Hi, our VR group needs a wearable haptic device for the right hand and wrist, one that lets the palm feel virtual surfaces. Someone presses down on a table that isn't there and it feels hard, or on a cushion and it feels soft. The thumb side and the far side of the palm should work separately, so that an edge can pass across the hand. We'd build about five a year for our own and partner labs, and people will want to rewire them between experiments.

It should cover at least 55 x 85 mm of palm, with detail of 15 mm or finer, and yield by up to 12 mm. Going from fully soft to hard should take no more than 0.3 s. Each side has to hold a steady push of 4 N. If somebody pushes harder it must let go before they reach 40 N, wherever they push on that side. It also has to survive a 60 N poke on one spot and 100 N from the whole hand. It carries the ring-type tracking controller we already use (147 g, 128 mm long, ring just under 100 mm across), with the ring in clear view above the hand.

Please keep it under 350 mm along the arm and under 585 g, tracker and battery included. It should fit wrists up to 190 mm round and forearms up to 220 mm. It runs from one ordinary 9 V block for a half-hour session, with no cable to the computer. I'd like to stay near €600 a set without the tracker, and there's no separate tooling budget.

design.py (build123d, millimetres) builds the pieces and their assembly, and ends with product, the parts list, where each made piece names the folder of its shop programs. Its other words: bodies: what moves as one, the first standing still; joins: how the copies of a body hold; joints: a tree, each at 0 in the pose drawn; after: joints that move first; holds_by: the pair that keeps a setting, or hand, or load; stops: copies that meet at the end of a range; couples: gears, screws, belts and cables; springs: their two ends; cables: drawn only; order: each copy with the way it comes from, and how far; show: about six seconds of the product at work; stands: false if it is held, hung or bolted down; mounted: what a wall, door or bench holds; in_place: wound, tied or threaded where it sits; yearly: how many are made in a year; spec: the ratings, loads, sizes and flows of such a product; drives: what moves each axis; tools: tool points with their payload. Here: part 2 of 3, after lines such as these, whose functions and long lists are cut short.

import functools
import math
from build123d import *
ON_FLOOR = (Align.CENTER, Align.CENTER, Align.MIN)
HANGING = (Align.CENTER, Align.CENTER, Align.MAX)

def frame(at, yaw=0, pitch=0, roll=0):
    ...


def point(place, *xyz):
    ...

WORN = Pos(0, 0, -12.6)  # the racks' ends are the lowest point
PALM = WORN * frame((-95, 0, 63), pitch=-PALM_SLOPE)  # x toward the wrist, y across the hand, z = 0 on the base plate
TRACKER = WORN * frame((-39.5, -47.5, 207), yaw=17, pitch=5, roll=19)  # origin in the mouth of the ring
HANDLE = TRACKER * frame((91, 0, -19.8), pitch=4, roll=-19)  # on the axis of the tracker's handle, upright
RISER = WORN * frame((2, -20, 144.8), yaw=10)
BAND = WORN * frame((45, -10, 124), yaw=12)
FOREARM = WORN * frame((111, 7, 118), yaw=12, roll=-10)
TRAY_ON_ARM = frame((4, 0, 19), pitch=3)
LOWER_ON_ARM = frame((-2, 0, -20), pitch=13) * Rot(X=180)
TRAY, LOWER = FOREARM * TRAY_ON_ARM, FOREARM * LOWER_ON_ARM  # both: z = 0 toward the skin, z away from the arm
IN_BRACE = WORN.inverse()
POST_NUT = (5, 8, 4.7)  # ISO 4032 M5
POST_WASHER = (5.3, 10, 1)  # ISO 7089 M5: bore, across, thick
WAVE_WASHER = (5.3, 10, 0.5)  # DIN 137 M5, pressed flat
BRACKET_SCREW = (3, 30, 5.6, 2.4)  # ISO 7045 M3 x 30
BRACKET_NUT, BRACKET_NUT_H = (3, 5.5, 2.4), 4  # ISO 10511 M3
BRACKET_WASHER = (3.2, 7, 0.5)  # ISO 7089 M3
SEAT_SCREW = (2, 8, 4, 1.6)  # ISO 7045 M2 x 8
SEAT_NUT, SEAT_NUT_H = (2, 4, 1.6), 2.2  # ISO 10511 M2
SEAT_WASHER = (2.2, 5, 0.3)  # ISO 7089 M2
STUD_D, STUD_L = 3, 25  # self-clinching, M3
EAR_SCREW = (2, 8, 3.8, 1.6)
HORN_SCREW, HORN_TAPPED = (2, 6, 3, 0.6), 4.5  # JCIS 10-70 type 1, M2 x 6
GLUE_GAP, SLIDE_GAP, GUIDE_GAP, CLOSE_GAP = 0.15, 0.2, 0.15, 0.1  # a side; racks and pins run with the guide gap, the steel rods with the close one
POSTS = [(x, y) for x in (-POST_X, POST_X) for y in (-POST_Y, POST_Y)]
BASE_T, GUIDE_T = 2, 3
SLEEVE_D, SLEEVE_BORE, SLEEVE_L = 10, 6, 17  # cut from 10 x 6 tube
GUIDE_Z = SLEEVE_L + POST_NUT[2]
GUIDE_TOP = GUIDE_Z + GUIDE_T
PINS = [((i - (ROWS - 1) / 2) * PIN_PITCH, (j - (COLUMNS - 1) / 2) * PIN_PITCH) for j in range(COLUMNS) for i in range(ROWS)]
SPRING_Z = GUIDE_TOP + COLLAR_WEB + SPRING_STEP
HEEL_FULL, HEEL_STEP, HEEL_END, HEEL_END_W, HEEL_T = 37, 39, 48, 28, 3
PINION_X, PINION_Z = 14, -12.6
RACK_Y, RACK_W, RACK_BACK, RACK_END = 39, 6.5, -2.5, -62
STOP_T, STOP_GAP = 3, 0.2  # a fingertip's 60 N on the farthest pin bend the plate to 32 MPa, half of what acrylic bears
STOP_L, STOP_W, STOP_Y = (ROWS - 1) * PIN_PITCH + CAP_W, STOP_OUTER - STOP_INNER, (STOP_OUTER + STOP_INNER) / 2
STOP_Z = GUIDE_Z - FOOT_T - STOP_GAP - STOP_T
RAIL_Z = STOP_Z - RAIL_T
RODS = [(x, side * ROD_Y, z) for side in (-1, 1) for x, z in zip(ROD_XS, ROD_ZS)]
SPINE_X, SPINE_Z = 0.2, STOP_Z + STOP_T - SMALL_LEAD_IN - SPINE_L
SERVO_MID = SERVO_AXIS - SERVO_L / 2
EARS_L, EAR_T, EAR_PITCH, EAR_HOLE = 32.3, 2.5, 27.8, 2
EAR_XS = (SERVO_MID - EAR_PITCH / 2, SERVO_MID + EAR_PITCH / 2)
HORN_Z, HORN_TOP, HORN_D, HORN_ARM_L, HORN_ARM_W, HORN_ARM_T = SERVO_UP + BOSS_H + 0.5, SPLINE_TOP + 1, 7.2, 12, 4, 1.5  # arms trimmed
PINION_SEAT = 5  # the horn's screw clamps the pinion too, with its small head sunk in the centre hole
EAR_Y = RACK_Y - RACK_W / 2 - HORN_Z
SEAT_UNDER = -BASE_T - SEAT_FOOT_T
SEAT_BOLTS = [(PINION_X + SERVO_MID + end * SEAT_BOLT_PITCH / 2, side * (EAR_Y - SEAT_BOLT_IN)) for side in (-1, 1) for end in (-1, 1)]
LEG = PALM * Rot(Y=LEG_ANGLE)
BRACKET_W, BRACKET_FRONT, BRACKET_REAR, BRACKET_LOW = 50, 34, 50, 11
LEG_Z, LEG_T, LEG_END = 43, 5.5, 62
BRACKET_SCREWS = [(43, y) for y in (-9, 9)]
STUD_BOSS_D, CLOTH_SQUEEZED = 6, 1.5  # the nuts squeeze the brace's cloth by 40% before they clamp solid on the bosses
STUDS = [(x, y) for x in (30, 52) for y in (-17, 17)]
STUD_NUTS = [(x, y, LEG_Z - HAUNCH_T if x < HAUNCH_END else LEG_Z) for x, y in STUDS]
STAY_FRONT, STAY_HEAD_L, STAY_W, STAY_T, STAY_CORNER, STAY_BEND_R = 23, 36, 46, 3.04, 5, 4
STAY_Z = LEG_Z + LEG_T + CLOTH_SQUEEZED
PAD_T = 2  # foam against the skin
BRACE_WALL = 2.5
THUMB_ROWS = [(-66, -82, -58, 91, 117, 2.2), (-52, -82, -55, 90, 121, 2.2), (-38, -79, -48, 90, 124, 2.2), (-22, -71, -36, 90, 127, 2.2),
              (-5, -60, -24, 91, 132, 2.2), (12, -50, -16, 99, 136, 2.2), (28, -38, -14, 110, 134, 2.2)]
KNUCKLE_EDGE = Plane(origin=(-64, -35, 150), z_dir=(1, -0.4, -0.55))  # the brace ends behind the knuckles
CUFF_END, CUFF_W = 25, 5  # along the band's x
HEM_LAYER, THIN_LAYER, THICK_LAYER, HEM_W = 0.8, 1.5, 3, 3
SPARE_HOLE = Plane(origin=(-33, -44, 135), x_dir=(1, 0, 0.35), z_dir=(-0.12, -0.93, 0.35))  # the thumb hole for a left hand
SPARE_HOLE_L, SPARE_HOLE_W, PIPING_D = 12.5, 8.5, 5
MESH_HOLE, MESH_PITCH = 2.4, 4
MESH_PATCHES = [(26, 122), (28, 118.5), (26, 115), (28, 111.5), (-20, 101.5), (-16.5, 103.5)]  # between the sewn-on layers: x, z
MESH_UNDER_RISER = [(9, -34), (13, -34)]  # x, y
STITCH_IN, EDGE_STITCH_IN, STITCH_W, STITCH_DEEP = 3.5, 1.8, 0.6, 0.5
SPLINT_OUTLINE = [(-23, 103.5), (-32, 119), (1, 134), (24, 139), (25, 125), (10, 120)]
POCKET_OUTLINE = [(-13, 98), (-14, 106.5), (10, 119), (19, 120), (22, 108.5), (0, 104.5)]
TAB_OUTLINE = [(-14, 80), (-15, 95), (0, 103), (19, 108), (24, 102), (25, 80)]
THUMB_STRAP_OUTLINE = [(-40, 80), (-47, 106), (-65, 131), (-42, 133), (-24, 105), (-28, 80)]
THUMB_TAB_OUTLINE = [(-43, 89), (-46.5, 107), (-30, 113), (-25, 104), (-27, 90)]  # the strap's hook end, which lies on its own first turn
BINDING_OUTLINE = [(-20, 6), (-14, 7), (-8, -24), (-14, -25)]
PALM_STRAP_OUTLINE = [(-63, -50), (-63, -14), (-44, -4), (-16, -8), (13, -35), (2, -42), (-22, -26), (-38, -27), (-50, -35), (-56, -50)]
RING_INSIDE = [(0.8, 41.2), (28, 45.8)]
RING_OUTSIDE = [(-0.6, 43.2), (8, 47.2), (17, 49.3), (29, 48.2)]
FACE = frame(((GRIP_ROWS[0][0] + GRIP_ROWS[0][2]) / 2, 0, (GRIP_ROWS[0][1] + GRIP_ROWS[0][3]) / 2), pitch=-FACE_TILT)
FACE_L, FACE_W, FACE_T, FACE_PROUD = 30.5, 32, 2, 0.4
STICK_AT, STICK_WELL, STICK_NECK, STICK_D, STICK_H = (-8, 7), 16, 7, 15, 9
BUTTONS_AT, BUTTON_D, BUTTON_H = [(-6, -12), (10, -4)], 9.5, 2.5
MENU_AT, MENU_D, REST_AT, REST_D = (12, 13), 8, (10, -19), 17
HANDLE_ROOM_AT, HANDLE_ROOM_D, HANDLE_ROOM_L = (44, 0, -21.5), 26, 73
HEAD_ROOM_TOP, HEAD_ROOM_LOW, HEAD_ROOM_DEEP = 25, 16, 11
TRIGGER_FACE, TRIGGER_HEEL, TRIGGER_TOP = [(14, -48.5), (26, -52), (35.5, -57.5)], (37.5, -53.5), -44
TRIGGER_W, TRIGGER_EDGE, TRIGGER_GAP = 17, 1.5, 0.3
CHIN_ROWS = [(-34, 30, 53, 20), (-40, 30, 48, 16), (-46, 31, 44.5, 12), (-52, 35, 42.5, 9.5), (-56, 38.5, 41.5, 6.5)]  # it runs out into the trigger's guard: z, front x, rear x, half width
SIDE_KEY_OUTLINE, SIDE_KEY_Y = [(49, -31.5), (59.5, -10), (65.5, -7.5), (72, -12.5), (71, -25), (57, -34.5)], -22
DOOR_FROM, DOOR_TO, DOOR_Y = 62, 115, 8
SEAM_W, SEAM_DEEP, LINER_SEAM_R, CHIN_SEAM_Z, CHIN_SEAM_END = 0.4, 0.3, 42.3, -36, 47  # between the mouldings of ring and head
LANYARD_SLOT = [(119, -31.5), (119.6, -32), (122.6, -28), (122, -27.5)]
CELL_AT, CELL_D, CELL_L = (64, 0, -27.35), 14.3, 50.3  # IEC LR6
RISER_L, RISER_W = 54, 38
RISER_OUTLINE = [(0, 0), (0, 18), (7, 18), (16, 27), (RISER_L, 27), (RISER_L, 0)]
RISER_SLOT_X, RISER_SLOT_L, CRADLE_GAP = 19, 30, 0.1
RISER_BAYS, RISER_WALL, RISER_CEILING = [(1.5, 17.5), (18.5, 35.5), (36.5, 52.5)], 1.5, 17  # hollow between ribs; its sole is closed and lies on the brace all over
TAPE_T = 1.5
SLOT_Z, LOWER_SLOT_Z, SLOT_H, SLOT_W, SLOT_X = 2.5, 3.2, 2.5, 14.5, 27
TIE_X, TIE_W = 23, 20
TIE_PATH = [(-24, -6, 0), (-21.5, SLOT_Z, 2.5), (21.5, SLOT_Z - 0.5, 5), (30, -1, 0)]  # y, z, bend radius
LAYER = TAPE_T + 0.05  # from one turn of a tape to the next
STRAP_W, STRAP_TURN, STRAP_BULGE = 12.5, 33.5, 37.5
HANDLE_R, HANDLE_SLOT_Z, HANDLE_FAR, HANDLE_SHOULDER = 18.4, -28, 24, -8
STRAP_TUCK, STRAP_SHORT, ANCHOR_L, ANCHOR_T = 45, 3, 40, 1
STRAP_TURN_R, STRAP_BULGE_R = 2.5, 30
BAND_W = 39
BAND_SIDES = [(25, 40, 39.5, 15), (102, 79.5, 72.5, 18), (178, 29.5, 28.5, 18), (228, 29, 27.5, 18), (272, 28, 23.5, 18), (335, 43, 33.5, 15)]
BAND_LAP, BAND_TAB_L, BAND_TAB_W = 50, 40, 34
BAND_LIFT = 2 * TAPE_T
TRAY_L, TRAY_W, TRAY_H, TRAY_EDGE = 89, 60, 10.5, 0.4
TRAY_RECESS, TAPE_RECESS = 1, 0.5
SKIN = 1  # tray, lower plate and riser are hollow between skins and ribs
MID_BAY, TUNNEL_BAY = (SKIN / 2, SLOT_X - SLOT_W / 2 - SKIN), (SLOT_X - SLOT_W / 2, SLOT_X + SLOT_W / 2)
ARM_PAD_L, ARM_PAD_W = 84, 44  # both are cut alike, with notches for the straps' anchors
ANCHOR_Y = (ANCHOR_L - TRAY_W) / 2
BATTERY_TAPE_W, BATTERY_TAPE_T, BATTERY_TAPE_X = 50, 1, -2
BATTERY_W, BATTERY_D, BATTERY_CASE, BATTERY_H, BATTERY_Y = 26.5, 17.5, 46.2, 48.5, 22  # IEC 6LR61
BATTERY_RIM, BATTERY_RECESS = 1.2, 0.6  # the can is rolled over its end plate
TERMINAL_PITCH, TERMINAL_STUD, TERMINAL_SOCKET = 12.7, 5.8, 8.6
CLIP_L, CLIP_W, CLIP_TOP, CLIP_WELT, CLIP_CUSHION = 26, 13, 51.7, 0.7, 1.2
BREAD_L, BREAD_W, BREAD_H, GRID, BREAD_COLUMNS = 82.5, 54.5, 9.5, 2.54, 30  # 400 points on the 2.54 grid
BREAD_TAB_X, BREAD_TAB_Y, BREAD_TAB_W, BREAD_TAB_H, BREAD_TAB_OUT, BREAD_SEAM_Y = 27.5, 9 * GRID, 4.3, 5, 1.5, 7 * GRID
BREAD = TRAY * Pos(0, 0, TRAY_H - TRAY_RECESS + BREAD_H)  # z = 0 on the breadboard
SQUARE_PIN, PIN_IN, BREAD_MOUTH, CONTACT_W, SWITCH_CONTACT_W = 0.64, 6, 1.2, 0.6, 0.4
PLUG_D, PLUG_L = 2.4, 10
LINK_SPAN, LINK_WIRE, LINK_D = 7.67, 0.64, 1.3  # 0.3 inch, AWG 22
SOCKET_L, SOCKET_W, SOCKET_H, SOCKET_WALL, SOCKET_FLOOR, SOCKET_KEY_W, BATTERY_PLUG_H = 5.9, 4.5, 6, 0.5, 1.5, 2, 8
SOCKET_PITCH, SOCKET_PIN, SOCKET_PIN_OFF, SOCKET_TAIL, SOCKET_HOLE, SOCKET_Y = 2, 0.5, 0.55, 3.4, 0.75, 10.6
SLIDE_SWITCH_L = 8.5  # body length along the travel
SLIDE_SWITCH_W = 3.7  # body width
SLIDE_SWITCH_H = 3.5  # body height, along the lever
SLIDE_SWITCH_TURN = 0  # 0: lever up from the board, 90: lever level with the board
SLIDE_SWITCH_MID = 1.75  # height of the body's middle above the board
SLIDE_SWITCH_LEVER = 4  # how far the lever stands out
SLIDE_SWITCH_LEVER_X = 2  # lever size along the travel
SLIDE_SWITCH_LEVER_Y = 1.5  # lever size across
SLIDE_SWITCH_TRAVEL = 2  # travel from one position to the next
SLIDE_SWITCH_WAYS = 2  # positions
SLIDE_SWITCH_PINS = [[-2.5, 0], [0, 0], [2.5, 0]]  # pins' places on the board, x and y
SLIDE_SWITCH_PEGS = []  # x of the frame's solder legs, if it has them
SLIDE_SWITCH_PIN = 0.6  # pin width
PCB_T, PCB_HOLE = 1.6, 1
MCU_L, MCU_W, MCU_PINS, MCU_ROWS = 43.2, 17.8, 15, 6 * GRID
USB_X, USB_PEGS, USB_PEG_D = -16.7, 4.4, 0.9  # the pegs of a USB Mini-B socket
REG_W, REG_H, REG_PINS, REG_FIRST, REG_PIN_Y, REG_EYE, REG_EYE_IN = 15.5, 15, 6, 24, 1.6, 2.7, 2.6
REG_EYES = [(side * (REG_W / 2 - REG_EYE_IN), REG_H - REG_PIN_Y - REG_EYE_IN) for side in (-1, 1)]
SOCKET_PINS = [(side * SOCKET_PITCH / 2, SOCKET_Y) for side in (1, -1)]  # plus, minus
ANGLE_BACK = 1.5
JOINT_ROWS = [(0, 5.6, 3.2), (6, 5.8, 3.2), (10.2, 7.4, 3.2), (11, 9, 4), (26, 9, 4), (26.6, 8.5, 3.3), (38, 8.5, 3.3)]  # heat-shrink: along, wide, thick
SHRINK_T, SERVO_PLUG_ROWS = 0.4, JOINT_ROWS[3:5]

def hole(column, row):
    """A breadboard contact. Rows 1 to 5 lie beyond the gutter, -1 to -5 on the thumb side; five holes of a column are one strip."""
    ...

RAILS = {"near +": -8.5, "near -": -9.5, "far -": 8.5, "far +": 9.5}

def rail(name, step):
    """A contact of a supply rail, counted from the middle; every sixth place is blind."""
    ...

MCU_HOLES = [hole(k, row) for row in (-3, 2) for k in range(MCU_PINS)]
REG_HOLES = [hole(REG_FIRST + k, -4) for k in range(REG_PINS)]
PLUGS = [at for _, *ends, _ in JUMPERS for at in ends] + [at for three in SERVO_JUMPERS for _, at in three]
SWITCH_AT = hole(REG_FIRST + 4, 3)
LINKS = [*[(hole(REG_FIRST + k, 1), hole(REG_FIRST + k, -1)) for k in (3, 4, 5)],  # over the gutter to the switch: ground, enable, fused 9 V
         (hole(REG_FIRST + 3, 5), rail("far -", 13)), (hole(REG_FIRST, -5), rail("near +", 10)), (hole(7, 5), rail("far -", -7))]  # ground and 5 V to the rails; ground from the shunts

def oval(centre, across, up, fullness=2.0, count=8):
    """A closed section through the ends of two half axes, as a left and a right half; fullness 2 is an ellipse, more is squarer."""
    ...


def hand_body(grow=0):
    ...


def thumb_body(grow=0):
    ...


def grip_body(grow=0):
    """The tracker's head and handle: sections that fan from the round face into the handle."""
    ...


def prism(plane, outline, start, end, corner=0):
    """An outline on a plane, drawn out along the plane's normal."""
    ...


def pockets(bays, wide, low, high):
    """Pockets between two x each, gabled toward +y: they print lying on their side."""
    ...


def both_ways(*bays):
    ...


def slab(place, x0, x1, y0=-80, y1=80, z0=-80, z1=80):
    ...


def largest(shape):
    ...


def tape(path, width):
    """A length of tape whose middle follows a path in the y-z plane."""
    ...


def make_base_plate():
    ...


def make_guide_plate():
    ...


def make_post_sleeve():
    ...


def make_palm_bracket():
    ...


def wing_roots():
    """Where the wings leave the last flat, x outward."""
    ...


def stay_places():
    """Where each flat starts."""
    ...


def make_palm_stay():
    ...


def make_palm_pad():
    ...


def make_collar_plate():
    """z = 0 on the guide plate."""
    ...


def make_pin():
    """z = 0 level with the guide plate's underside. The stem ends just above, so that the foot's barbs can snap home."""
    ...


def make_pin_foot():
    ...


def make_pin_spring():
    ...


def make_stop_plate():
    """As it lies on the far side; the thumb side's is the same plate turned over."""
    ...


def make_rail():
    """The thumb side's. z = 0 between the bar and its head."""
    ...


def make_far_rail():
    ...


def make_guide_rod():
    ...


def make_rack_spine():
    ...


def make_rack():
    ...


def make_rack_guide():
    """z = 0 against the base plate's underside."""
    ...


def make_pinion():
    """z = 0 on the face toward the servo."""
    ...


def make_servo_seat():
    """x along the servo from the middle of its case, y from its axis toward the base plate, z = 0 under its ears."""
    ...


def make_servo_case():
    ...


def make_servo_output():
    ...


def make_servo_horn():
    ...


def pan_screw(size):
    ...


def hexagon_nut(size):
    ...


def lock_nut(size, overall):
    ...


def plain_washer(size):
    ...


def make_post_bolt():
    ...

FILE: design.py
def make_bracket_screw():
    return pan_screw(BRACKET_SCREW)


def make_seat_screw():
    return pan_screw(SEAT_SCREW)


def make_ear_screw():
    return pan_screw(EAR_SCREW)


def make_horn_screw():
    return pan_screw(HORN_SCREW)


def make_post_nut():
    return hexagon_nut(POST_NUT)


def make_bracket_nut():
    return lock_nut(BRACKET_NUT, BRACKET_NUT_H)


def make_seat_nut():
    return lock_nut(SEAT_NUT, SEAT_NUT_H)


def make_post_washer():
    return plain_washer(POST_WASHER)


def make_wave_washer():
    return plain_washer(WAVE_WASHER)


def make_bracket_washer():
    return plain_washer(BRACKET_WASHER)


def make_seat_washer():
    return plain_washer(SEAT_WASHER)


def make_stud():
    with BuildPart() as stud:
        Cylinder(STUD_D / 2, STUD_L, align=ON_FLOOR)
        chamfer(stud.edges().sort_by(Axis.Z)[-1], 0.12 * STUD_D)
    return stud.part


# ================================================================ Thumb brace, drawn as it sits on the hand
def bracket_seat(grow):
    """Where the bracket's leg presses the brace's palm flat."""
    return slab(IN_BRACE * LEG, 0, LEG_END + 0.5 + grow, -BRACKET_W / 2 - 0.5 - grow, BRACKET_W / 2 + 0.5 + grow, 20, LEG_Z + LEG_T + grow)


def behind_cuff():
    """The lower plate pushes the cuff forward under the wrist."""
    return slab(IN_BRACE * LOWER, -TRAY_L / 2, 0)


def over_knuckles():
    return slab(Location(KNUCKLE_EDGE), -120, 120, -120, 120, -60, 0)


def brace_layer(thick, zone, on=(hand_body, thumb_body)):
    """A layer of cloth on the brace, inside a zone."""
    with BuildPart() as layer:
        for body in on:
            add(body(thick) & zone)
        for body in (hand_body, thumb_body):
            add(body(0), mode=Mode.SUBTRACT)
    return largest(layer.part)


def make_brace():
    with BuildPart() as room:
        add(hand_body(-BRACE_WALL))
        add(bracket_seat(CLOTH_SQUEEZED), mode=Mode.SUBTRACT)
    mesh = [((i + j % 2 / 2) * MESH_PITCH, j * MESH_PITCH * math.sqrt(3) / 2) for i in range(-5, 9) for j in range(-4, 5)]
    mesh = [(x, y) for x, y in mesh if math.hypot(x / (SPARE_HOLE_L + 4), y / (SPARE_HOLE_W + 4)) > 1 and math.hypot((x - 5) / 27, (y + 3) / 20) < 1 and y > -3 - 0.3 * x]
    with BuildPart() as brace:
        add(hand_body())
        add(thumb_body())
        add(bracket_seat(0), mode=Mode.SUBTRACT)
        add(room.part, mode=Mode.SUBTRACT)
        add(thumb_body(-BRACE_WALL), mode=Mode.SUBTRACT)
        add(slab(IN_BRACE * BAND, CUFF_END, CUFF_END + 40), mode=Mode.SUBTRACT)
        add(behind_cuff(), mode=Mode.SUBTRACT)
        add(over_knuckles(), mode=Mode.SUBTRACT)
        with BuildSketch(SPARE_HOLE):
            Ellipse(SPARE_HOLE_L - 1, SPARE_HOLE_W - 1)
            with Locations(*mesh):
                Circle(MESH_HOLE / 2)
        extrude(amount=16, both=True, mode=Mode.SUBTRACT)
        with BuildSketch(Plane.XZ.offset(20)):
            with Locations(*MESH_PATCHES):
                Circle(MESH_HOLE / 2)
        extrude(amount=60, mode=Mode.SUBTRACT)
        with BuildSketch(Plane.XY.offset(130)):
            with Locations(*MESH_UNDER_RISER):
                Circle(MESH_HOLE / 2)
        extrude(amount=20, mode=Mode.SUBTRACT)
        with Locations(*[IN_BRACE * LEG * Pos(x, y, STAY_Z) for x, y in STUDS]):
            Cone(STUD_BOSS_D / 2 + 2 * CLOTH_SQUEEZED, STUD_BOSS_D / 2, 2 * CLOTH_SQUEEZED, align=HANGING, mode=Mode.SUBTRACT)  # punched, and drawn tight over the bracket's bosses
    return largest(brace.part)


def make_brace_piping():
    rim = Edge.make_ellipse(SPARE_HOLE_L, SPARE_HOLE_W, SPARE_HOLE.offset(-0.2))
    with BuildPart() as piping:
        with BuildSketch(Plane(origin=rim @ 0, x_dir=SPARE_HOLE.z_dir, z_dir=rim % 0)):
            Circle(PIPING_D / 2)
        sweep(path=rim)
        add(hand_body(), mode=Mode.SUBTRACT)
    return largest(piping.part)


def make_brace_cuff():
    return brace_layer(THIN_LAYER, slab(IN_BRACE * BAND, CUFF_END - CUFF_W, CUFF_END) - behind_cuff(), on=(hand_body,))


def stitched(layer, thick, outline, inset, on=(hand_body, thumb_body)):
    """A layer with a line of stitches sunk into it, inside an outline that is drawn on the thumb side."""
    with BuildPart() as groove:
        with BuildSketch(Plane.XZ.offset(30)) as line:
            Polygon(*outline, align=None)
            offset(amount=-inset, kind=Kind.INTERSECTION)
            fillet(line.vertices(), 2)
            offset(amount=-STITCH_W, mode=Mode.SUBTRACT)
        extrude(amount=60, dir=(0, -1, 0))
        for body in on:
            add(body(thick - STITCH_DEEP), mode=Mode.SUBTRACT)
    with BuildPart() as sewn:
        add(layer)
        add(groove.part, mode=Mode.SUBTRACT)
    return largest(sewn.part)


def make_brace_splint():
    return stitched(brace_layer(THIN_LAYER, prism(Plane.XZ, SPLINT_OUTLINE, 20, 100, corner=2)), THIN_LAYER, SPLINT_OUTLINE, EDGE_STITCH_IN)


def make_brace_pocket():
    return stitched(brace_layer(HEM_LAYER, prism(Plane.XZ, POCKET_OUTLINE, 20, 100, corner=1)), HEM_LAYER, POCKET_OUTLINE, EDGE_STITCH_IN)


def make_brace_hem():
    mouth = THUMB_ROWS[0][0]
    return brace_layer(HEM_LAYER, slab(Location(), mouth + 0.1, mouth + HEM_W, -100, -40, 60, 160), on=(thumb_body,))


def tab_zone():
    return prism(Plane.XZ, TAB_OUTLINE, 12, 100, corner=4)


def make_brace_tab():
    return stitched(brace_layer(THICK_LAYER, tab_zone()), THICK_LAYER, TAB_OUTLINE, STITCH_IN)


def make_brace_thumb_strap():
    with BuildPart() as strap:
        add(thumb_body(THICK_LAYER) & prism(Plane.XZ, THUMB_STRAP_OUTLINE, 30, 100, corner=4))
        add(thumb_body(THICK_LAYER + HEM_LAYER) & prism(Plane.XZ, THUMB_TAB_OUTLINE, 62, 100, corner=4))
        for body in (hand_body, thumb_body):
            add(body(0), mode=Mode.SUBTRACT)
    return stitched(largest(strap.part), THICK_LAYER + HEM_LAYER, THUMB_TAB_OUTLINE, EDGE_STITCH_IN, on=(thumb_body,))


def make_brace_binding():
    return brace_layer(THIN_LAYER, prism(Plane.XY, BINDING_OUTLINE, 70, 100, corner=1) - tab_zone() - bracket_seat(0), on=(hand_body,))


def make_brace_palm_strap():
    return brace_layer(THIN_LAYER, prism(Plane.XY, PALM_STRAP_OUTLINE, 116, 170, corner=1.5) - over_knuckles(), on=(hand_body,))


# ================================================================ Tracker
def make_tracker_ring():
    with BuildPart() as ring:
        with BuildSketch() as section:
            with BuildLine():
                Spline(*RING_OUTSIDE)
                Polyline(RING_OUTSIDE[0], *RING_INSIDE, RING_OUTSIDE[-1])
            make_face()
            fillet(section.vertices(), 1)
        revolve(axis=Axis.X)
        with BuildSketch():
            with Locations((0, LINER_SEAM_R)):
                Rectangle(4 * SEAM_DEEP, SEAM_W)
        revolve(axis=Axis.X, mode=Mode.SUBTRACT)
        with BuildSketch(Plane.XZ):  # across the liner at the top, across the shell at the bottom
            Polygon(*[(x, r + SEAM_DEEP) for x, r in RING_INSIDE], *[(x, r - 1) for x, r in RING_INSIDE[::-1]], align=None)
            with BuildLine():
                shell = [(x, SEAM_DEEP - r) for x, r in RING_OUTSIDE]
                Spline(*shell)
                Polyline(shell[0], *[(x, z - 8) for x, z in (shell[0], shell[-1])], shell[-1])
            make_face()
        extrude(amount=SEAM_W / 2, both=True, mode=Mode.SUBTRACT)
        add(grip_body(), mode=Mode.SUBTRACT)
    return largest(ring.part)


def door_zone(gap):
    return prism(Plane.XZ, [(DOOR_FROM + gap, -50), (DOOR_FROM + gap, 10), (DOOR_TO - gap, 10), (DOOR_TO - gap, -50)], -30, -DOOR_Y - gap)


def handle_room():
    return Solid.make_cylinder(HANDLE_ROOM_D / 2, HANDLE_ROOM_L, Plane(origin=HANDLE_ROOM_AT, z_dir=(1, 0, 0)))


def chin_body():
    with BuildPart() as chin:
        add(Solid.make_loft([oval(Vector((front + rear) / 2, 0, z), Vector(0, half, 0), Vector((rear - front) / 2, 0, 0), 2.6) for z, front, rear, half in CHIN_ROWS]))
        add(slab(Location(), 0, TRIGGER_HEEL[0] + TRIGGER_GAP, -TRIGGER_W / 2 - TRIGGER_GAP, TRIGGER_W / 2 + TRIGGER_GAP), mode=Mode.SUBTRACT)
    return chin.part


def make_tracker_grip():
    with BuildPart() as grip:
        add(grip_body())
        add(slab(Location(), 0, CHIN_SEAM_END, z0=CHIN_SEAM_Z - SEAM_W / 2, z1=CHIN_SEAM_Z + SEAM_W / 2) - grip_body(-SEAM_DEEP), mode=Mode.SUBTRACT)
        add(prism(Plane.XZ, LANYARD_SLOT, DOOR_Y, 30), mode=Mode.SUBTRACT)
        add(chin_body())
        add(handle_room(), mode=Mode.SUBTRACT)
        with BuildSketch(Plane(FACE)):
            Ellipse(FACE_L, FACE_W)
        extrude(amount=FACE_PROUD - FACE_T, mode=Mode.SUBTRACT)
        with Locations(FACE):
            Cone(HEAD_ROOM_LOW, HEAD_ROOM_TOP, HEAD_ROOM_DEEP, align=HANGING, mode=Mode.SUBTRACT)
        add(door_zone(0), mode=Mode.SUBTRACT)
    return largest(grip.part)


def make_tracker_door():
    with BuildPart() as door:
        add(grip_body() & door_zone(0.02))
        add(handle_room(), mode=Mode.SUBTRACT)
    return largest(door.part)


def make_tracker_face():
    with BuildPart() as face:
        with BuildSketch():
            Ellipse(FACE_L - 0.2, FACE_W - 0.2)
            with Locations(STICK_AT):
                Circle(STICK_WELL / 2, mode=Mode.SUBTRACT)
            with Locations(*BUTTONS_AT):
                Circle(BUTTON_D / 2, mode=Mode.SUBTRACT)
            with Locations(MENU_AT):
                Circle(MENU_D / 2, mode=Mode.SUBTRACT)
        extrude(amount=-FACE_T)
        with Locations(REST_AT):
            Hole(REST_D / 2, 0.3)  # thumb rest
    return face.part


def make_tracker_stick():
    with BuildPart() as stick:
        with Locations((0, 0, STICK_H)):
            Cylinder(STICK_D / 2, 4, align=HANGING)
            fillet(stick.edges().filter_by(GeomType.CIRCLE), 1.7)
            Cylinder(STICK_NECK / 2, STICK_H, align=HANGING)
        with Locations((0, 0, -FACE_T)):
            Cone(STICK_WELL / 2, STICK_NECK / 2, FACE_T + 1, align=ON_FLOOR)
            Box(11, 11, 4, align=HANGING)  # gimbal with its two potentiometers
    return stick.part


def push_key(across, proud):
    with BuildPart() as key:
        with Locations((0, 0, -FACE_T)):
            Cylinder(across / 2, FACE_T + proud, align=ON_FLOOR)
        fillet(key.edges().sort_by(Axis.Z)[-1], 0.6)
        with Locations((0, 0, -FACE_T)):
            Cylinder(2, 4, align=HANGING)
    return key.part


def make_tracker_button():
    return push_key(BUTTON_D, BUTTON_H)


def make_tracker_menu_key():
    return push_key(MENU_D, 0.3)


def make_tracker_board():
    with BuildPart() as board:
        with BuildSketch(Plane.XY.offset(-FACE_T - 4)):
            Circle(HEAD_ROOM_TOP - (HEAD_ROOM_TOP - HEAD_ROOM_LOW) * (FACE_T + 5 - FACE_PROUD) / HEAD_ROOM_DEEP)
        extrude(amount=-1)
        with Locations((2, 0, -FACE_T - 5)):
            Box(7, 7, 1, align=HANGING)  # radio
        with Locations((-8, 0, -FACE_T - 5)):
            Box(3, 3, 1, align=HANGING)  # inertial sensor
    return board.part


def make_tracker_cell():
    with BuildPart() as cell:
        Cylinder(CELL_D / 2, CELL_L - 1.2, align=ON_FLOOR)
        Cylinder(2.5, CELL_L, align=ON_FLOOR)
    return cell.part


def make_tracker_trigger():
    with BuildPart() as trigger:
        with BuildSketch(Plane.XZ):
            with BuildLine():
                ThreePointArc(*TRIGGER_FACE)
                Polyline(TRIGGER_FACE[-1], TRIGGER_HEEL, (TRIGGER_HEEL[0], TRIGGER_TOP), (TRIGGER_FACE[0][0], TRIGGER_TOP), TRIGGER_FACE[0])
            make_face()
        extrude(amount=TRIGGER_W / 2, both=True)
        fillet(trigger.edges().filter_by(GeomType.CIRCLE), TRIGGER_EDGE)
        add(grip_body(), mode=Mode.SUBTRACT)
        add(make_tracker_ring(), mode=Mode.SUBTRACT)
    return largest(trigger.part)


def side_key_body(gap=0):
    with BuildPart() as key:
        with BuildSketch(Plane.XZ.offset(4)) as outline:
            Polygon(*SIDE_KEY_OUTLINE, align=None)
            fillet(outline.vertices(), 4.5)
            if gap:
                offset(amount=gap)
        extrude(amount=-SIDE_KEY_Y - 4 + gap, dir=(0, -1, 0))
        fillet(key.faces().sort_by(Axis.Y)[0].edges(), 2.5)
    return key.part


def make_tracker_side_key():
    with BuildPart() as key:
        add(side_key_body())
        add(grip_body(), mode=Mode.SUBTRACT)
    return largest(key.part)


# ================================================================ Riser, band and straps
def make_riser():
    seated = RISER.inverse() * TRACKER
    with BuildPart() as rooms:
        add(pockets(RISER_BAYS, RISER_W - 2 * RISER_WALL, SLOT_Z - SLOT_H / 2, RISER_CEILING))
        add(grip_body(CRADLE_GAP + RISER_WALL).moved(seated), mode=Mode.SUBTRACT)
        add(side_key_body(1 + RISER_WALL).moved(seated), mode=Mode.SUBTRACT)
    with BuildPart() as riser:
        with BuildSketch(Plane.XZ):
            Polygon(*RISER_OUTLINE, align=None)
        extrude(amount=RISER_W / 2, both=True)
        chamfer(riser.edges().filter_by(Axis.Z), 1)
        with Locations((RISER_SLOT_X, 0, SLOT_Z)):
            Box(RISER_SLOT_L, RISER_W, SLOT_H, mode=Mode.SUBTRACT)
        with Locations(RISER.inverse() * HANDLE * Pos(0, 0, HANDLE_SLOT_Z - (SLOT_H - TAPE_T) / 2)):
            Box(TIE_W + 2, 2 * RISER_W, SLOT_H, mode=Mode.SUBTRACT)  # for the tracker's strap
        add(rooms.part, mode=Mode.SUBTRACT)
        add(grip_body(CRADLE_GAP).moved(seated), mode=Mode.SUBTRACT)
        add(side_key_body(1).moved(seated), mode=Mode.SUBTRACT)
    return largest(riser.part)


def make_riser_tie():
    return tape(TIE_PATH, TIE_W)


def tracker_strap_path():
    """Up the thumb side, over the handle, down past the riser's far shoulder and back through it; the outer end hooks on over the inner one."""
    r = HANDLE_R + TAPE_T / 2
    slant = math.atan2(HANDLE_SHOULDER, HANDLE_FAR) + math.acos(r / math.hypot(HANDLE_FAR, HANDLE_SHOULDER))
    return [(-r, HANDLE_SLOT_Z + STRAP_SHORT, 0), (-r, r, r - CLOSE_GAP), (r * math.tan(math.pi / 4 - slant / 2), r, r - CLOSE_GAP), (HANDLE_FAR, HANDLE_SHOULDER, 2 * STRAP_TURN_R),
            (HANDLE_FAR, HANDLE_SLOT_Z, STRAP_TURN_R), (-r - LAYER, HANDLE_SLOT_Z, STRAP_TURN_R), (-r - LAYER, 0, 0)]


def make_tracker_strap():
    return tape(tracker_strap_path(), TIE_W)

def band_planes(grow=0):
    """Each side of the band as a normal and its distance from the origin. The last is its tail, which lies over the first and the hook tab."""
    planes = []
    for k, (angle, front, rear, _) in enumerate(BAND_SIDES + BAND_SIDES[:1]):
        normal = Vector((front - rear) / BAND_W, math.cos(math.radians(angle)), math.sin(math.radians(angle)))
        planes.append((normal.normalized(), (front + rear) / 2 / normal.length + grow + BAND_LIFT * (k == len(BAND_SIDES))))
    return planes


def meetings(planes, x):
    """Where each plane meets the next, at x."""
    spots = []
    for (a, p), (b, q) in zip(planes, planes[1:]):
        p, q, cross = p - a.X * x, q - b.X * x, a.Y * b.Z - a.Z * b.Y
        spots.append(Vector(x, (p * b.Z - q * a.Z) / cross, (q * a.Y - p * b.Y) / cross))
    return spots


def band_corners(x, grow=0):
    return meetings(band_planes(grow), x)


def band_seam():
    """The middle of the band's first side, where its ends lap: x along the band's width, y toward its inner end, z outward."""
    first, second, *_, last, _ = band_planes()
    start, end = meetings([last, first, second], 0)
    return Plane(origin=(start + end) / 2, x_dir=Vector(1, 0, 0) - first[0] * first[0].X, z_dir=first[0])


def make_wide_band():
    seam = band_seam()
    inner_end, outer_end = [(seam.y_dir, seam.y_dir.dot(seam.origin) + side * BAND_LAP / 2) for side in (1, -1)]
    edge = lambda x, grow: meetings([inner_end, *band_planes(grow), outer_end], x)
    with BuildPart() as band:
        loft([Face(Wire.make_polygon(edge(x, 0) + edge(x, TAPE_T)[::-1])) for x in (-BAND_W / 2 - 4, BAND_W / 2 + 4)], ruled=True)
        for grow in (0, TAPE_T):
            for corner, side in zip(band_corners(0, grow), BAND_SIDES):
                fillet(band.edges().sort_by_distance(corner)[0], side[3] + grow)
        Box(BAND_W, 200, 200, mode=Mode.INTERSECT)
    return band.part


def make_band_tab():
    with BuildPart() as tab:
        with BuildSketch():
            RectangleRounded(BAND_TAB_W, BAND_TAB_L, 4)
        extrude(amount=TAPE_T)
    return tab.part


def strap_place(x):
    """A strap's frame on the forearm and its height, from its slot in the lower plate to its slot in the tray."""
    top, low = point(TRAY_ON_ARM, x, 0, SLOT_Z), point(LOWER_ON_ARM, x, 0, LOWER_SLOT_Z)
    return FOREARM * Pos((top + low) / 2) * Rot(Y=math.degrees(math.atan2(top.X - low.X, top.Z - low.Z))), (top - low).length


def strap_path(x):
    """From its anchor on the lower plate up the far side and round through both plates; the outer end hooks on over the far side."""
    half, far = strap_place(x)[1] / 2, STRAP_TURN + TAPE_T
    anchored = LOWER_SLOT_Z - TAPE_RECESS + ANCHOR_T + TAPE_T / 2 - half
    return [(far - STRAP_TUCK, anchored, 0), (far, anchored, STRAP_TURN_R), (far, half, STRAP_TURN_R), (-STRAP_TURN, half, STRAP_TURN_R), (-STRAP_BULGE, 0, STRAP_BULGE_R),
            (-STRAP_TURN, -half, STRAP_TURN_R), (far + LAYER, -half, STRAP_TURN_R + LAYER), (far + LAYER, half - STRAP_SHORT, 0)]


def make_strap_anchor():
    with BuildPart() as patch:
        with BuildSketch():
            RectangleRounded(STRAP_W, ANCHOR_L, 1)
        extrude(amount=ANCHOR_T)
    return patch.part


def make_front_strap():
    return tape(strap_path(-SLOT_X), STRAP_W)


def make_rear_strap():
    return tape(strap_path(SLOT_X), STRAP_W)


# ================================================================ Forearm unit
def arm_plate(recess_x, recess_l, recess_w, deep, slot_z):
    with BuildPart() as plate:
        Box(TRAY_L, TRAY_W, TRAY_H, align=ON_FLOOR)
        chamfer(plate.edges(), TRAY_EDGE)
        with BuildSketch(Plane.XY.offset(TRAY_H - deep)):
            with Locations((recess_x, 0)):
                Rectangle(recess_l + 2 * SLIDE_GAP, recess_w + 2 * SLIDE_GAP)
        extrude(amount=deep, taper=-45, mode=Mode.SUBTRACT)
        with Locations(*[(x, 0, slot_z) for x in (-SLOT_X, SLOT_X)]):
            Box(SLOT_W, TRAY_W, SLOT_H, mode=Mode.SUBTRACT)  # strap tunnels
    return plate.part


def make_tray():
    floor, wide, end_bay = TRAY_H - TRAY_RECESS, BREAD_W - 2 * SKIN, (TUNNEL_BAY[1] + SKIN, BREAD_L / 2 - SKIN)
    with BuildPart() as tray:
        add(arm_plate(0, BREAD_L, BREAD_W, TRAY_RECESS, SLOT_Z))
        add(pockets(both_ways(MID_BAY, end_bay), wide, SKIN, floor), mode=Mode.SUBTRACT)
        add(pockets(both_ways(TUNNEL_BAY), wide, SLOT_Z + SLOT_H / 2 + SKIN, floor), mode=Mode.SUBTRACT)
    return tray.part


def make_lower_plate():
    roof, wide, end_bay = TRAY_H - TAPE_RECESS - SKIN, TRAY_W - 3 * SKIN, (TUNNEL_BAY[1] + SKIN, TRAY_L / 2 - SKIN)
    with BuildPart() as plate:
        add(arm_plate(BATTERY_TAPE_X, BATTERY_TAPE_W, BATTERY_TAPE_W, TAPE_RECESS, LOWER_SLOT_Z))
        add(pockets(both_ways(MID_BAY, end_bay), wide, SKIN, roof), mode=Mode.SUBTRACT)
        add(pockets(both_ways(TUNNEL_BAY), wide, LOWER_SLOT_Z, roof), mode=Mode.SUBTRACT)
        with BuildSketch(Plane.XY.offset(TAPE_RECESS)):
            with Locations(*[(x, ANCHOR_Y) for x in (-SLOT_X, SLOT_X)]):
                Rectangle(STRAP_W + 2 * SLIDE_GAP, ANCHOR_L + 2 * SLIDE_GAP)  # seats of the straps' anchors
        extrude(amount=-TAPE_RECESS, taper=-45, mode=Mode.SUBTRACT)
    return plate.part


def make_arm_pad():
    with BuildPart() as pad:
        with BuildSketch():
            RectangleRounded(ARM_PAD_L, ARM_PAD_W, 6)
            with Locations(*[(x, ANCHOR_Y) for x in (-SLOT_X, SLOT_X)]):
                RectangleRounded(SLOT_W, ANCHOR_L + SLOT_W - STRAP_W, 1, mode=Mode.SUBTRACT)
        extrude(amount=PAD_T)
    return pad.part


def make_battery_tape():
    with BuildPart() as patch:
        with BuildSketch():
            RectangleRounded(BATTERY_TAPE_W, BATTERY_TAPE_W, 1)
        extrude(amount=BATTERY_TAPE_T)
    return patch.part


def make_battery():
    with BuildPart() as battery:
        Box(BATTERY_W, BATTERY_D, BATTERY_CASE, align=ON_FLOOR)
        fillet(battery.edges().filter_by(Axis.Z), 2.8)
        chamfer(battery.edges().group_by(Axis.Z)[0] + battery.edges().group_by(Axis.Z)[-1], 0.5)
        with BuildSketch(Plane.XY.offset(BATTERY_CASE)):
            RectangleRounded(BATTERY_W - 2 * BATTERY_RIM, BATTERY_D - 2 * BATTERY_RIM, 2.8 - BATTERY_RIM)
        extrude(amount=-BATTERY_RECESS, mode=Mode.SUBTRACT)
        with BuildSketch(Plane.XY.offset(BATTERY_CASE - BATTERY_RECESS)):
            with Locations((TERMINAL_PITCH / 2, 0)):
                Circle(TERMINAL_STUD / 2)
            with Locations((-TERMINAL_PITCH / 2, 0)):
                RegularPolygon(TERMINAL_SOCKET / 2, 6)
                Circle(TERMINAL_STUD / 2, mode=Mode.SUBTRACT)
        extrude(amount=BATTERY_H - BATTERY_CASE + BATTERY_RECESS)
    return battery.part


def make_battery_clip():
    with BuildPart() as clip:
        with BuildSketch(Plane.XY.offset(BATTERY_H)):
            SlotOverall(CLIP_L, CLIP_W)
        extrude(amount=CLIP_TOP - CLIP_CUSHION - BATTERY_H)
        with BuildSketch(Plane.XY.offset(BATTERY_H)):
            SlotOverall(CLIP_L - 2 * CLIP_WELT, CLIP_W - 2 * CLIP_WELT)  # inside the welded edge of its cover
        extrude(amount=CLIP_TOP - BATTERY_H)
        fillet(clip.edges().group_by(Axis.Z)[-1], 1)
        with BuildSketch(Plane.XY.offset(BATTERY_H)):
            with Locations((-TERMINAL_PITCH / 2, 0)):
                Circle(TERMINAL_STUD / 2)
            with Locations((TERMINAL_PITCH / 2, 0)):
                RegularPolygon(TERMINAL_SOCKET / 2, 6)
                Circle(TERMINAL_STUD / 2, mode=Mode.SUBTRACT)
        extrude(amount=-2)
    return clip.part


def make_breadboard():
    holes = [hole(k, row) for k in range(BREAD_COLUMNS) for row in range(-5, 6) if row]
    holes += [rail(name, step) for name in RAILS for step in range(-14, 15) if step % 6 != 3]
    with BuildPart() as board:
        Box(BREAD_L, BREAD_W, BREAD_H, align=HANGING)
        Box(BREAD_L - 4, 2.4, 2.5, align=HANGING, mode=Mode.SUBTRACT)  # gutter
        for side, mode in ((-1, Mode.ADD), (1, Mode.SUBTRACT)):  # keys to a next board, and sockets for its keys
            with Locations(*[(x, side * BREAD_W / 2, TRAY_RECESS - BREAD_H) for x in (-BREAD_TAB_X, BREAD_TAB_X)]):
                Box(BREAD_TAB_W, 2 * BREAD_TAB_OUT, BREAD_TAB_H, align=ON_FLOOR, mode=mode)
            with Locations(*[(side * BREAD_L / 2, y, TRAY_RECESS - BREAD_H) for y in (-BREAD_TAB_Y, 0, BREAD_TAB_Y)]):
                Box(2 * BREAD_TAB_OUT, BREAD_TAB_W, BREAD_TAB_H, align=ON_FLOOR, mode=mode)
        with BuildSketch(*[Plane.XZ.offset(y) for y in (-BREAD_SEAM_Y, BREAD_SEAM_Y)]):  # seams of the two rail strips
            Rectangle(BREAD_L, 2 * BREAD_H)
            with Locations((0, -SEAM_DEEP)):
                Rectangle(BREAD_L - 2 * SEAM_DEEP, BREAD_H, align=(Align.CENTER, Align.MAX), mode=Mode.SUBTRACT)
        extrude(amount=SEAM_W / 2, both=True, mode=Mode.SUBTRACT)
        with Locations(*MCU_HOLES, *REG_HOLES, *PLUGS, *[at for ends in LINKS for at in ends]):
            Box(CONTACT_W, CONTACT_W, PIN_IN + 1, align=HANGING, mode=Mode.SUBTRACT)  # spring contacts that hold a pin
        with Locations(SWITCH_AT):
            with GridLocations(GRID, 0, 3, 1):
                Box(SLIDE_SWITCH_PIN + CLOSE_GAP, SWITCH_CONTACT_W, PIN_IN + 1, align=HANGING, mode=Mode.SUBTRACT)
        with Locations(*holes):
            Cylinder(BREAD_MOUTH / 2, BREAD_MOUTH, align=HANGING, mode=Mode.SUBTRACT)
    return board.part


def make_mcu_board():
    with BuildPart() as board:
        with BuildSketch():
            RectangleRounded(MCU_L, MCU_W, 1)
            with GridLocations(GRID, MCU_ROWS, MCU_PINS, 2):
                Circle(PCB_HOLE / 2, mode=Mode.SUBTRACT)
            with Locations((USB_X, -USB_PEGS / 2), (USB_X, USB_PEGS / 2)):
                Circle(USB_PEG_D / 2, mode=Mode.SUBTRACT)
        extrude(amount=PCB_T)
    return board.part


def make_regulator_board():
    """The origin lies in the middle of the row of pins."""
    with BuildPart() as board:
        with BuildSketch():
            with Locations((0, REG_H / 2 - REG_PIN_Y)):
                RectangleRounded(REG_W, REG_H, 0.5)
            with GridLocations(GRID, 0, REG_PINS, 1):
                Circle(PCB_HOLE / 2, mode=Mode.SUBTRACT)
            with Locations(*SOCKET_PINS):
                Circle(SOCKET_HOLE / 2, mode=Mode.SUBTRACT)
            with Locations(*REG_EYES):
                Circle(REG_EYE / 2, mode=Mode.SUBTRACT)
        extrude(amount=PCB_T)
    return board.part


def make_mcu_header():
    """z = 0 on the breadboard."""
    with BuildPart() as header:
        Box(MCU_PINS * GRID, GRID, GRID, align=ON_FLOOR)
        with Locations((0, 0, -PIN_IN)):
            with GridLocations(GRID, 0, MCU_PINS, 1):
                Box(SQUARE_PIN, SQUARE_PIN, PIN_IN + GRID + 3, align=ON_FLOOR)
    return header.part


def make_regulator_header():
    with BuildPart() as header:
        Box(REG_PINS * GRID, GRID, GRID, align=ON_FLOOR)
        with Locations((0, 0, -PIN_IN)):
            with GridLocations(GRID, 0, REG_PINS, 1):
                Box(SQUARE_PIN, SQUARE_PIN, PIN_IN + GRID + ANGLE_BACK + SQUARE_PIN / 2, align=ON_FLOOR)
        with Locations((0, 0, GRID + ANGLE_BACK)):
            with GridLocations(GRID, 0, REG_PINS, 1):
                Box(SQUARE_PIN, GRID / 2 + 3, SQUARE_PIN, align=(Align.CENTER, Align.MIN, Align.CENTER))
    return header.part


def make_jumper_plug():
    with BuildPart() as plug:
        Cylinder(PLUG_D / 2, PLUG_L, align=ON_FLOOR)
        Box(SQUARE_PIN, SQUARE_PIN, PIN_IN, align=HANGING)
    return plug.part


def make_wire_link():
    with BuildPart() as link:
        with Locations((0, 0, LINK_D / 2)):
            Cylinder(LINK_D / 2, LINK_SPAN + LINK_D, rotation=(0, 90, 0))
            with GridLocations(LINK_SPAN, 0, 2, 1):
                Cylinder(LINK_WIRE / 2, LINK_D / 2 + PIN_IN, align=HANGING)
    return link.part


def battery_plug_outline(gap):
    with BuildSketch() as outline:
        Rectangle(SOCKET_L - 2 * (SOCKET_WALL - gap), SOCKET_W - 2 * (SOCKET_WALL - gap))
        Rectangle(SOCKET_KEY_W + 2 * gap, SOCKET_W / 2, align=(Align.CENTER, Align.MIN))  # the key
    return outline.sketch


def socket_pins():
    return [(side * SOCKET_PITCH / 2, SOCKET_PIN_OFF) for side in (1, -1)]


def make_battery_socket():
    """z = 0 on the board."""
    with BuildPart() as socket:
        Box(SOCKET_L, SOCKET_W, SOCKET_H, align=ON_FLOOR)
        extrude(battery_plug_outline(CLOSE_GAP / 2).moved(Pos(0, 0, SOCKET_FLOOR)), amount=SOCKET_H, mode=Mode.SUBTRACT)
        with Locations(*[(x, y, -SOCKET_TAIL) for x, y in socket_pins()]):
            Box(SOCKET_PIN, SOCKET_PIN, SOCKET_TAIL + SOCKET_H - 1, align=ON_FLOOR)
    return socket.part


def make_battery_plug():
    """Crimped on the clip's leads. Its contacts lie inside, so that the battery can't be shorted when it is pulled."""
    with BuildPart() as plug:
        extrude(battery_plug_outline(0).moved(Pos(0, 0, SOCKET_FLOOR)), amount=BATTERY_PLUG_H - SOCKET_FLOOR)
        with Locations((0, 0, BATTERY_PLUG_H)):
            Box(SOCKET_L, SOCKET_W, 1, align=HANGING)  # a rim to pull it by
        with Locations(*socket_pins()):
            Box(SOCKET_PIN - SQUARE_PIN + CONTACT_W, SOCKET_PIN - SQUARE_PIN + CONTACT_W, SOCKET_H, align=ON_FLOOR, mode=Mode.SUBTRACT)
    return plug.part


def make_slide_switch_body():
    run = SLIDE_SWITCH_TRAVEL * (SLIDE_SWITCH_WAYS - 1)
    with BuildPart() as body:
        with Locations(Location((0, 0, SLIDE_SWITCH_MID), (SLIDE_SWITCH_TURN, 0, 0))):
            Box(SLIDE_SWITCH_L - 0.4, SLIDE_SWITCH_W - 0.4, SLIDE_SWITCH_H)  # base
            with Locations((0, 0, 0.4)):
                Box(SLIDE_SWITCH_L, SLIDE_SWITCH_W, SLIDE_SWITCH_H - 0.8)  # steel frame folded round it
            with Locations((0, 0, SLIDE_SWITCH_H / 2)):
                Box(SLIDE_SWITCH_LEVER_X + run + 0.2, SLIDE_SWITCH_LEVER_Y + 0.2, 2, mode=Mode.SUBTRACT)
        with Locations(*[(x, y, -1.2) for x, y in SLIDE_SWITCH_PINS]):
            Box(SLIDE_SWITCH_PIN, 0.4, 4)
        for x in SLIDE_SWITCH_PEGS:
            with Locations((x, 0, -1)):
                Box(0.3, 1.1, 4)
    return body.part


def make_slide_switch_lever():
    with BuildPart() as lever:  # drawn at the -x end of its travel
        with Locations(Location((-SLIDE_SWITCH_TRAVEL * (SLIDE_SWITCH_WAYS - 1) / 2, 0, SLIDE_SWITCH_MID), (SLIDE_SWITCH_TURN, 0, 0))):
            with Locations((0, 0, SLIDE_SWITCH_H / 2 - 0.95)):
                Box(SLIDE_SWITCH_LEVER_X, SLIDE_SWITCH_LEVER_Y, SLIDE_SWITCH_LEVER + 0.95, align=(Align.CENTER, Align.CENTER, Align.MIN))
    return lever.part


def joint_body(inset):
    with BuildPart() as body:
        for along, wide, thick in JOINT_ROWS:
            with BuildSketch(Plane.XY.offset(along)):
                RectangleRounded(wide - 2 * inset, thick - 2 * inset, 1.2 - inset)
        loft(ruled=True)
    return body.part


def make_joint_sleeve():
    with BuildPart() as sleeve:
        add(joint_body(0))
        add(joint_body(SHRINK_T), mode=Mode.SUBTRACT)
    return sleeve.part


def make_servo_plug():
    (start, wide, thick), (end, _, _) = SERVO_PLUG_ROWS
    with BuildPart() as plug:
        with BuildSketch(Plane.XY.offset(start)):
            RectangleRounded(wide - 2 * SHRINK_T, thick - 2 * SHRINK_T, 1.2 - SHRINK_T)
        extrude(amount=end - start)
        with Locations((0, 0, end)):
            with GridLocations(GRID, 0, 3, 1):
                Cylinder(PLUG_D / 2, PLUG_L, align=ON_FLOOR)
    return plug.part


# ================================================================ Places of the copies
SIDES = (-1, 1)  # thumb side, far side
SERVOS = [PALM * Pos(PINION_X, side * EAR_Y, PINION_Z) * Rot(X=-90 * side) for side in SIDES]
SEATS = [PALM * Pos(PINION_X + SERVO_MID, side * EAR_Y, PINION_Z) * Rot(Z=90 + 90 * side) * Rot(X=90) for side in SIDES]
BATTERY = LOWER * Pos(0, -BATTERY_Y, TRAY_H - TAPE_RECESS + BATTERY_TAPE_T + BATTERY_D / 2) * Rot(X=-90)
MCU_MID = [(a + b) / 2 for a, b in zip(MCU_HOLES[0], MCU_HOLES[-1])]
REG_MID = [(a + b) / 2 for a, b in zip(REG_HOLES[0], REG_HOLES[-1])]
STAY = LEG * Pos(STAY_FRONT, 0, STAY_Z)
STAY_TAIL = STAY * stay_places()[-1] * Pos((wing_roots()[0].position + wing_roots()[1].position) / 2)
STOP_PLATES = [PALM * Pos(0, -STOP_Y, STOP_Z + STOP_T) * Rot(X=180), PALM * Pos(0, STOP_Y, STOP_Z)]
REGULATOR = BREAD * Pos(REG_MID[0], REG_MID[1] + GRID / 2 + PCB_T, GRID + ANGLE_BACK) * Rot(X=90)
BATTERY_SOCKET = REGULATOR * Pos(0, SOCKET_Y + SOCKET_PIN_OFF) * Rot(X=180)
SWITCH = BREAD * Pos(*SWITCH_AT)
SWITCH_LEVER = SWITCH * Pos(SLIDE_SWITCH_TRAVEL, 0)  # on
LINK_PLACES = [BREAD * frame(((x0 + x1) / 2, (y0 + y1) / 2, 0), yaw=math.degrees(math.atan2(y1 - y0, x1 - x0))) for (x0, y0), (x1, y1) in LINKS]
JOINTS = [WORN * Location(Plane(origin=at, x_dir=Vector(0, 1, 0).cross(Vector(to) - Vector(at)), z_dir=Vector(to) - Vector(at)))
          for at, to in [((40, -49, 155), (59, -41, 189)), ((51, -41, 158), (71, -35, 189))]]

if __name__ == "__main__":
    pin, foot, spring = make_pin(), make_pin_foot(), make_pin_spring()
    bolt, post_nut, washer, wave_washer, sleeve = make_post_bolt(), make_post_nut(), make_post_washer(), make_wave_washer(), make_post_sleeve()
    rack, spine, rod, stop_plate, rack_guide, pinion = make_rack(), make_rack_spine(), make_guide_rod(), make_stop_plate(), make_rack_guide(), make_pinion()
    seat, case, output, horn = make_servo_seat(), make_servo_case(), make_servo_output(), make_servo_horn()
    ear_screw, horn_screw, seat_screw, seat_washer, seat_nut = make_ear_screw(), make_horn_screw(), make_seat_screw(), make_seat_washer(), make_seat_nut()
    bracket_screw, bracket_washer, bracket_nut, stud = make_bracket_screw(), make_bracket_washer(), make_bracket_nut(), make_stud()
    button, arm_pad, header, plug = make_tracker_button(), make_arm_pad(), make_mcu_header(), make_jumper_plug()
    joint_sleeve, servo_plug, link, anchor = make_joint_sleeve(), make_servo_plug(), make_wire_link(), make_strap_anchor()
    ON_FACE = TRACKER * FACE * Pos(0, 0, FACE_PROUD)
    assembly = Compound(children=[
        WORN * make_brace(),  # Brace-1
        WORN * make_brace_piping(),  # Brace piping-1
        WORN * make_brace_cuff(),  # Brace cuff-1
        WORN * make_brace_splint(),  # Brace splint-1
        WORN * make_brace_pocket(),  # Brace pocket-1
        WORN * make_brace_hem(),  # Brace hem-1
        WORN * make_brace_binding(),  # Brace binding-1
        WORN * make_brace_tab(),  # Brace tab-1
        WORN * make_brace_thumb_strap(),  # Brace thumb strap-1
        WORN * make_brace_palm_strap(),  # Brace palm strap-1
        STAY * make_palm_stay(),  # Palm stay-1
        STAY * make_palm_pad(),  # Palm pad-1
        *[LEG * Pos(x, y, STAY_Z + STAY_T) * Rot(X=180) * stud for x, y in STUDS],  # Stud
        PALM * make_palm_bracket(),  # Palm bracket-1
        *[LEG * Pos(*at) * Rot(X=180) * bracket_nut for at in STUD_NUTS],  # Bracket nut
        *[PALM * Pos(x, y, BRACKET_LOW) * Rot(Z=90) * Rot(X=180) * bracket_nut for x, y in BRACKET_SCREWS],  # Bracket nut
        *[PALM * Pos(x, y, GUIDE_TOP + HEEL_T) * bracket_washer for x, y in BRACKET_SCREWS],  # Bracket washer
        *[PALM * Pos(x, y, GUIDE_TOP + HEEL_T + BRACKET_WASHER[2]) * bracket_screw for x, y in BRACKET_SCREWS],  # Bracket screw
        PALM * Pos(0, 0, GUIDE_Z) * make_guide_plate(),  # Guide plate-1
        PALM * Pos(0, 0, GUIDE_TOP) * make_collar_plate(),  # Collar plate-1
        *[PALM * Pos(x, y, SPRING_Z) * spring for x, y in PINS],  # Pin spring
        *[PALM * Pos(x, y, GUIDE_Z) * pin for x, y in PINS],  # Pin
        *[PALM * Pos(x, y, GUIDE_Z) * foot for x, y in PINS],  # Pin foot
        *[PALM * Pos(x, y, GUIDE_TOP) * bolt for x, y in POSTS],  # Post bolt
        *[PALM * Pos(x, y, SLEEVE_L) * post_nut for x, y in POSTS],  # Post nut
        *[PALM * Pos(x, y, 0) * sleeve for x, y in POSTS],  # Post sleeve
        PALM * Pos(0, 0, -BASE_T) * make_base_plate(),  # Base plate-1
        *[PALM * Pos(x, y, -BASE_T) * Rot(X=180) * washer for x, y in POSTS],  # Post washer
        *[PALM * Pos(x, y, -BASE_T - POST_WASHER[2]) * Rot(X=180) * wave_washer for x, y in POSTS],  # Wave washer
        *[PALM * Pos(x, y, -BASE_T - POST_WASHER[2] - WAVE_WASHER[2]) * Rot(X=180) * post_nut for x, y in POSTS],  # Post nut
        *[PALM * Pos(0, side * RACK_Y, -BASE_T) * rack_guide for side in SIDES],  # Rack guide
        *[place * seat for place in SEATS],  # Servo seat
        *[PALM * Pos(x, y, SEAT_UNDER) * Rot(X=180) * seat_washer for x, y in SEAT_BOLTS],  # Seat washer
        *[PALM * Pos(x, y, SEAT_UNDER - SEAT_WASHER[2]) * Rot(X=180) * seat_screw for x, y in SEAT_BOLTS],  # Seat screw
        *[PALM * Pos(x, y, 0) * seat_nut for x, y in SEAT_BOLTS],  # Seat nut
        *[place * case for place in SERVOS],  # Servo case
        *[place * output for place in SERVOS],  # Servo output
        *[place * horn for place in SERVOS],  # Servo horn
        *[place * Pos(x, 0, EAR_T) * ear_screw for place in SERVOS for x in EAR_XS],  # Ear screw
        *[place * Pos(0, 0, HORN_Z + PINION_SEAT) * horn_screw for place in SERVOS],  # Horn screw
        *[place * Pos(0, 0, HORN_Z) * pinion for place in SERVOS],  # Pinion
        *[PALM * Pos(0, side * RACK_Y, 0) * rack for side in SIDES],  # Rack
        *[PALM * Pos(SPINE_X, side * RACK_Y, SPINE_Z) * spine for side in SIDES],  # Rack spine
        PALM * Pos(0, -RACK_Y, RAIL_Z) * make_rail(),  # Rail-1
        PALM * Pos(0, RACK_Y, RAIL_Z) * make_far_rail(),  # Far rail-1
        *[place * stop_plate for place in STOP_PLATES],  # Stop plate
        *[PALM * Pos(*at) * rod for at in RODS],  # Guide rod
        RISER * make_riser(),  # Riser-1
        RISER * Pos(TIE_X, 0, 0) * make_riser_tie(),  # Riser tie-1
        HANDLE * make_tracker_strap(),  # Tracker strap-1
        TRACKER * make_tracker_grip(),  # Tracker grip-1
        TRACKER * make_tracker_ring(),  # Tracker ring-1
        TRACKER * make_tracker_door(),  # Tracker door-1
        TRACKER * make_tracker_trigger(),  # Tracker trigger-1
        TRACKER * make_tracker_side_key(),  # Tracker side key-1
        TRACKER * Pos(CELL_AT) * Rot(Y=90) * make_tracker_cell(),  # Tracker cell-1
        ON_FACE * make_tracker_face(),  # Tracker face-1
        ON_FACE * make_tracker_board(),  # Tracker board-1
        ON_FACE * Pos(*STICK_AT) * make_tracker_stick(),  # Tracker stick-1
        *[ON_FACE * Pos(*at) * button for at in BUTTONS_AT],  # Tracker button
        ON_FACE * Pos(*MENU_AT) * make_tracker_menu_key(),  # Tracker menu key-1
        BAND * make_wide_band(),  # Wide band-1
        BAND * Location(band_seam()) * Pos(0, (BAND_TAB_L - BAND_LAP) / 2, TAPE_T) * make_band_tab(),  # Band tab-1
        TRAY * make_tray(),  # Tray-1
        LOWER * make_lower_plate(),  # Lower plate-1
        *[place * Pos(0, 0, -PAD_T) * arm_pad for place in (TRAY * Rot(Z=180), LOWER)],  # Arm pad
        *[LOWER * Pos(x, ANCHOR_Y, TAPE_RECESS - ANCHOR_T) * anchor for x in (-SLOT_X, SLOT_X)],  # Strap anchor
        strap_place(-SLOT_X)[0] * make_front_strap(),  # Front strap-1
        strap_place(SLOT_X)[0] * make_rear_strap(),  # Rear strap-1
        LOWER * Pos(BATTERY_TAPE_X, 0, TRAY_H - TAPE_RECESS) * make_battery_tape(),  # Battery tape-1
        BATTERY * make_battery(),  # Battery-1
        BATTERY * make_battery_clip(),  # Battery clip-1
        BREAD * make_breadboard(),  # Breadboard-1
        *[BREAD * Pos(MCU_MID[0], MCU_MID[1] + side * MCU_ROWS / 2) * header for side in SIDES],  # MCU header
        BREAD * Pos(*MCU_MID, GRID) * make_mcu_board(),  # MCU board-1
        BREAD * Pos(*REG_MID) * make_regulator_header(),  # Regulator header-1
        REGULATOR * make_regulator_board(),  # Regulator board-1
        *[BREAD * Pos(*at) * plug for at in PLUGS],  # Jumper plug
        *[place * link for place in LINK_PLACES],  # Wire link
        BATTERY_SOCKET * make_battery_socket(),  # Battery socket-1
        BATTERY_SOCKET * make_battery_plug(),  # Battery plug-1
        SWITCH * make_slide_switch_body(),  # Slide switch body-1
        SWITCH_LEVER * make_slide_switch_lever(),  # Slide switch lever-1
        *[place * servo_plug for place in JOINTS],  # Servo plug
        *[place * joint_sleeve for place in JOINTS],  # Joint sleeve
    ])


# ================================================================ Wiring
# Servo leads, from the servo round their loops to the plugs on the band
SERVO_LEADS = [[(-58, -15, 66), (-44, -19, 65), (-30, -25, 68), (-21, -36, 74), (-26, -50, 74), (-29, -58, 69), (-23, -64, 63), (-14, -68, 61), (0, -70, 67), (14, -70, 83), (26, -67, 104), (34, -59, 128)],
               [(-54, 10, 72), (-41, 4, 78), (-26, -4, 82), (-11, -14, 79), (1, -26, 73), (11, -42, 73), (5, -56, 80), (0, -64, 93), (3, -66, 107), (15, -61, 123), (32, -48, 139)]]
# Their jumpers, from the plug over to the breadboard: signal, supply, ground
JUMPER_WAYS = [[[(70, -41, 193), (82, -26, 184)], [(73, -38, 201), (86, -28, 193)], [(72, -33, 198), (91, -26, 187)]],
               [[(85, -22, 200), (89, 2, 190)], [(80, -31, 202), (91, -24, 192)], [(83, -20, 202), (91, 12, 186)]]]
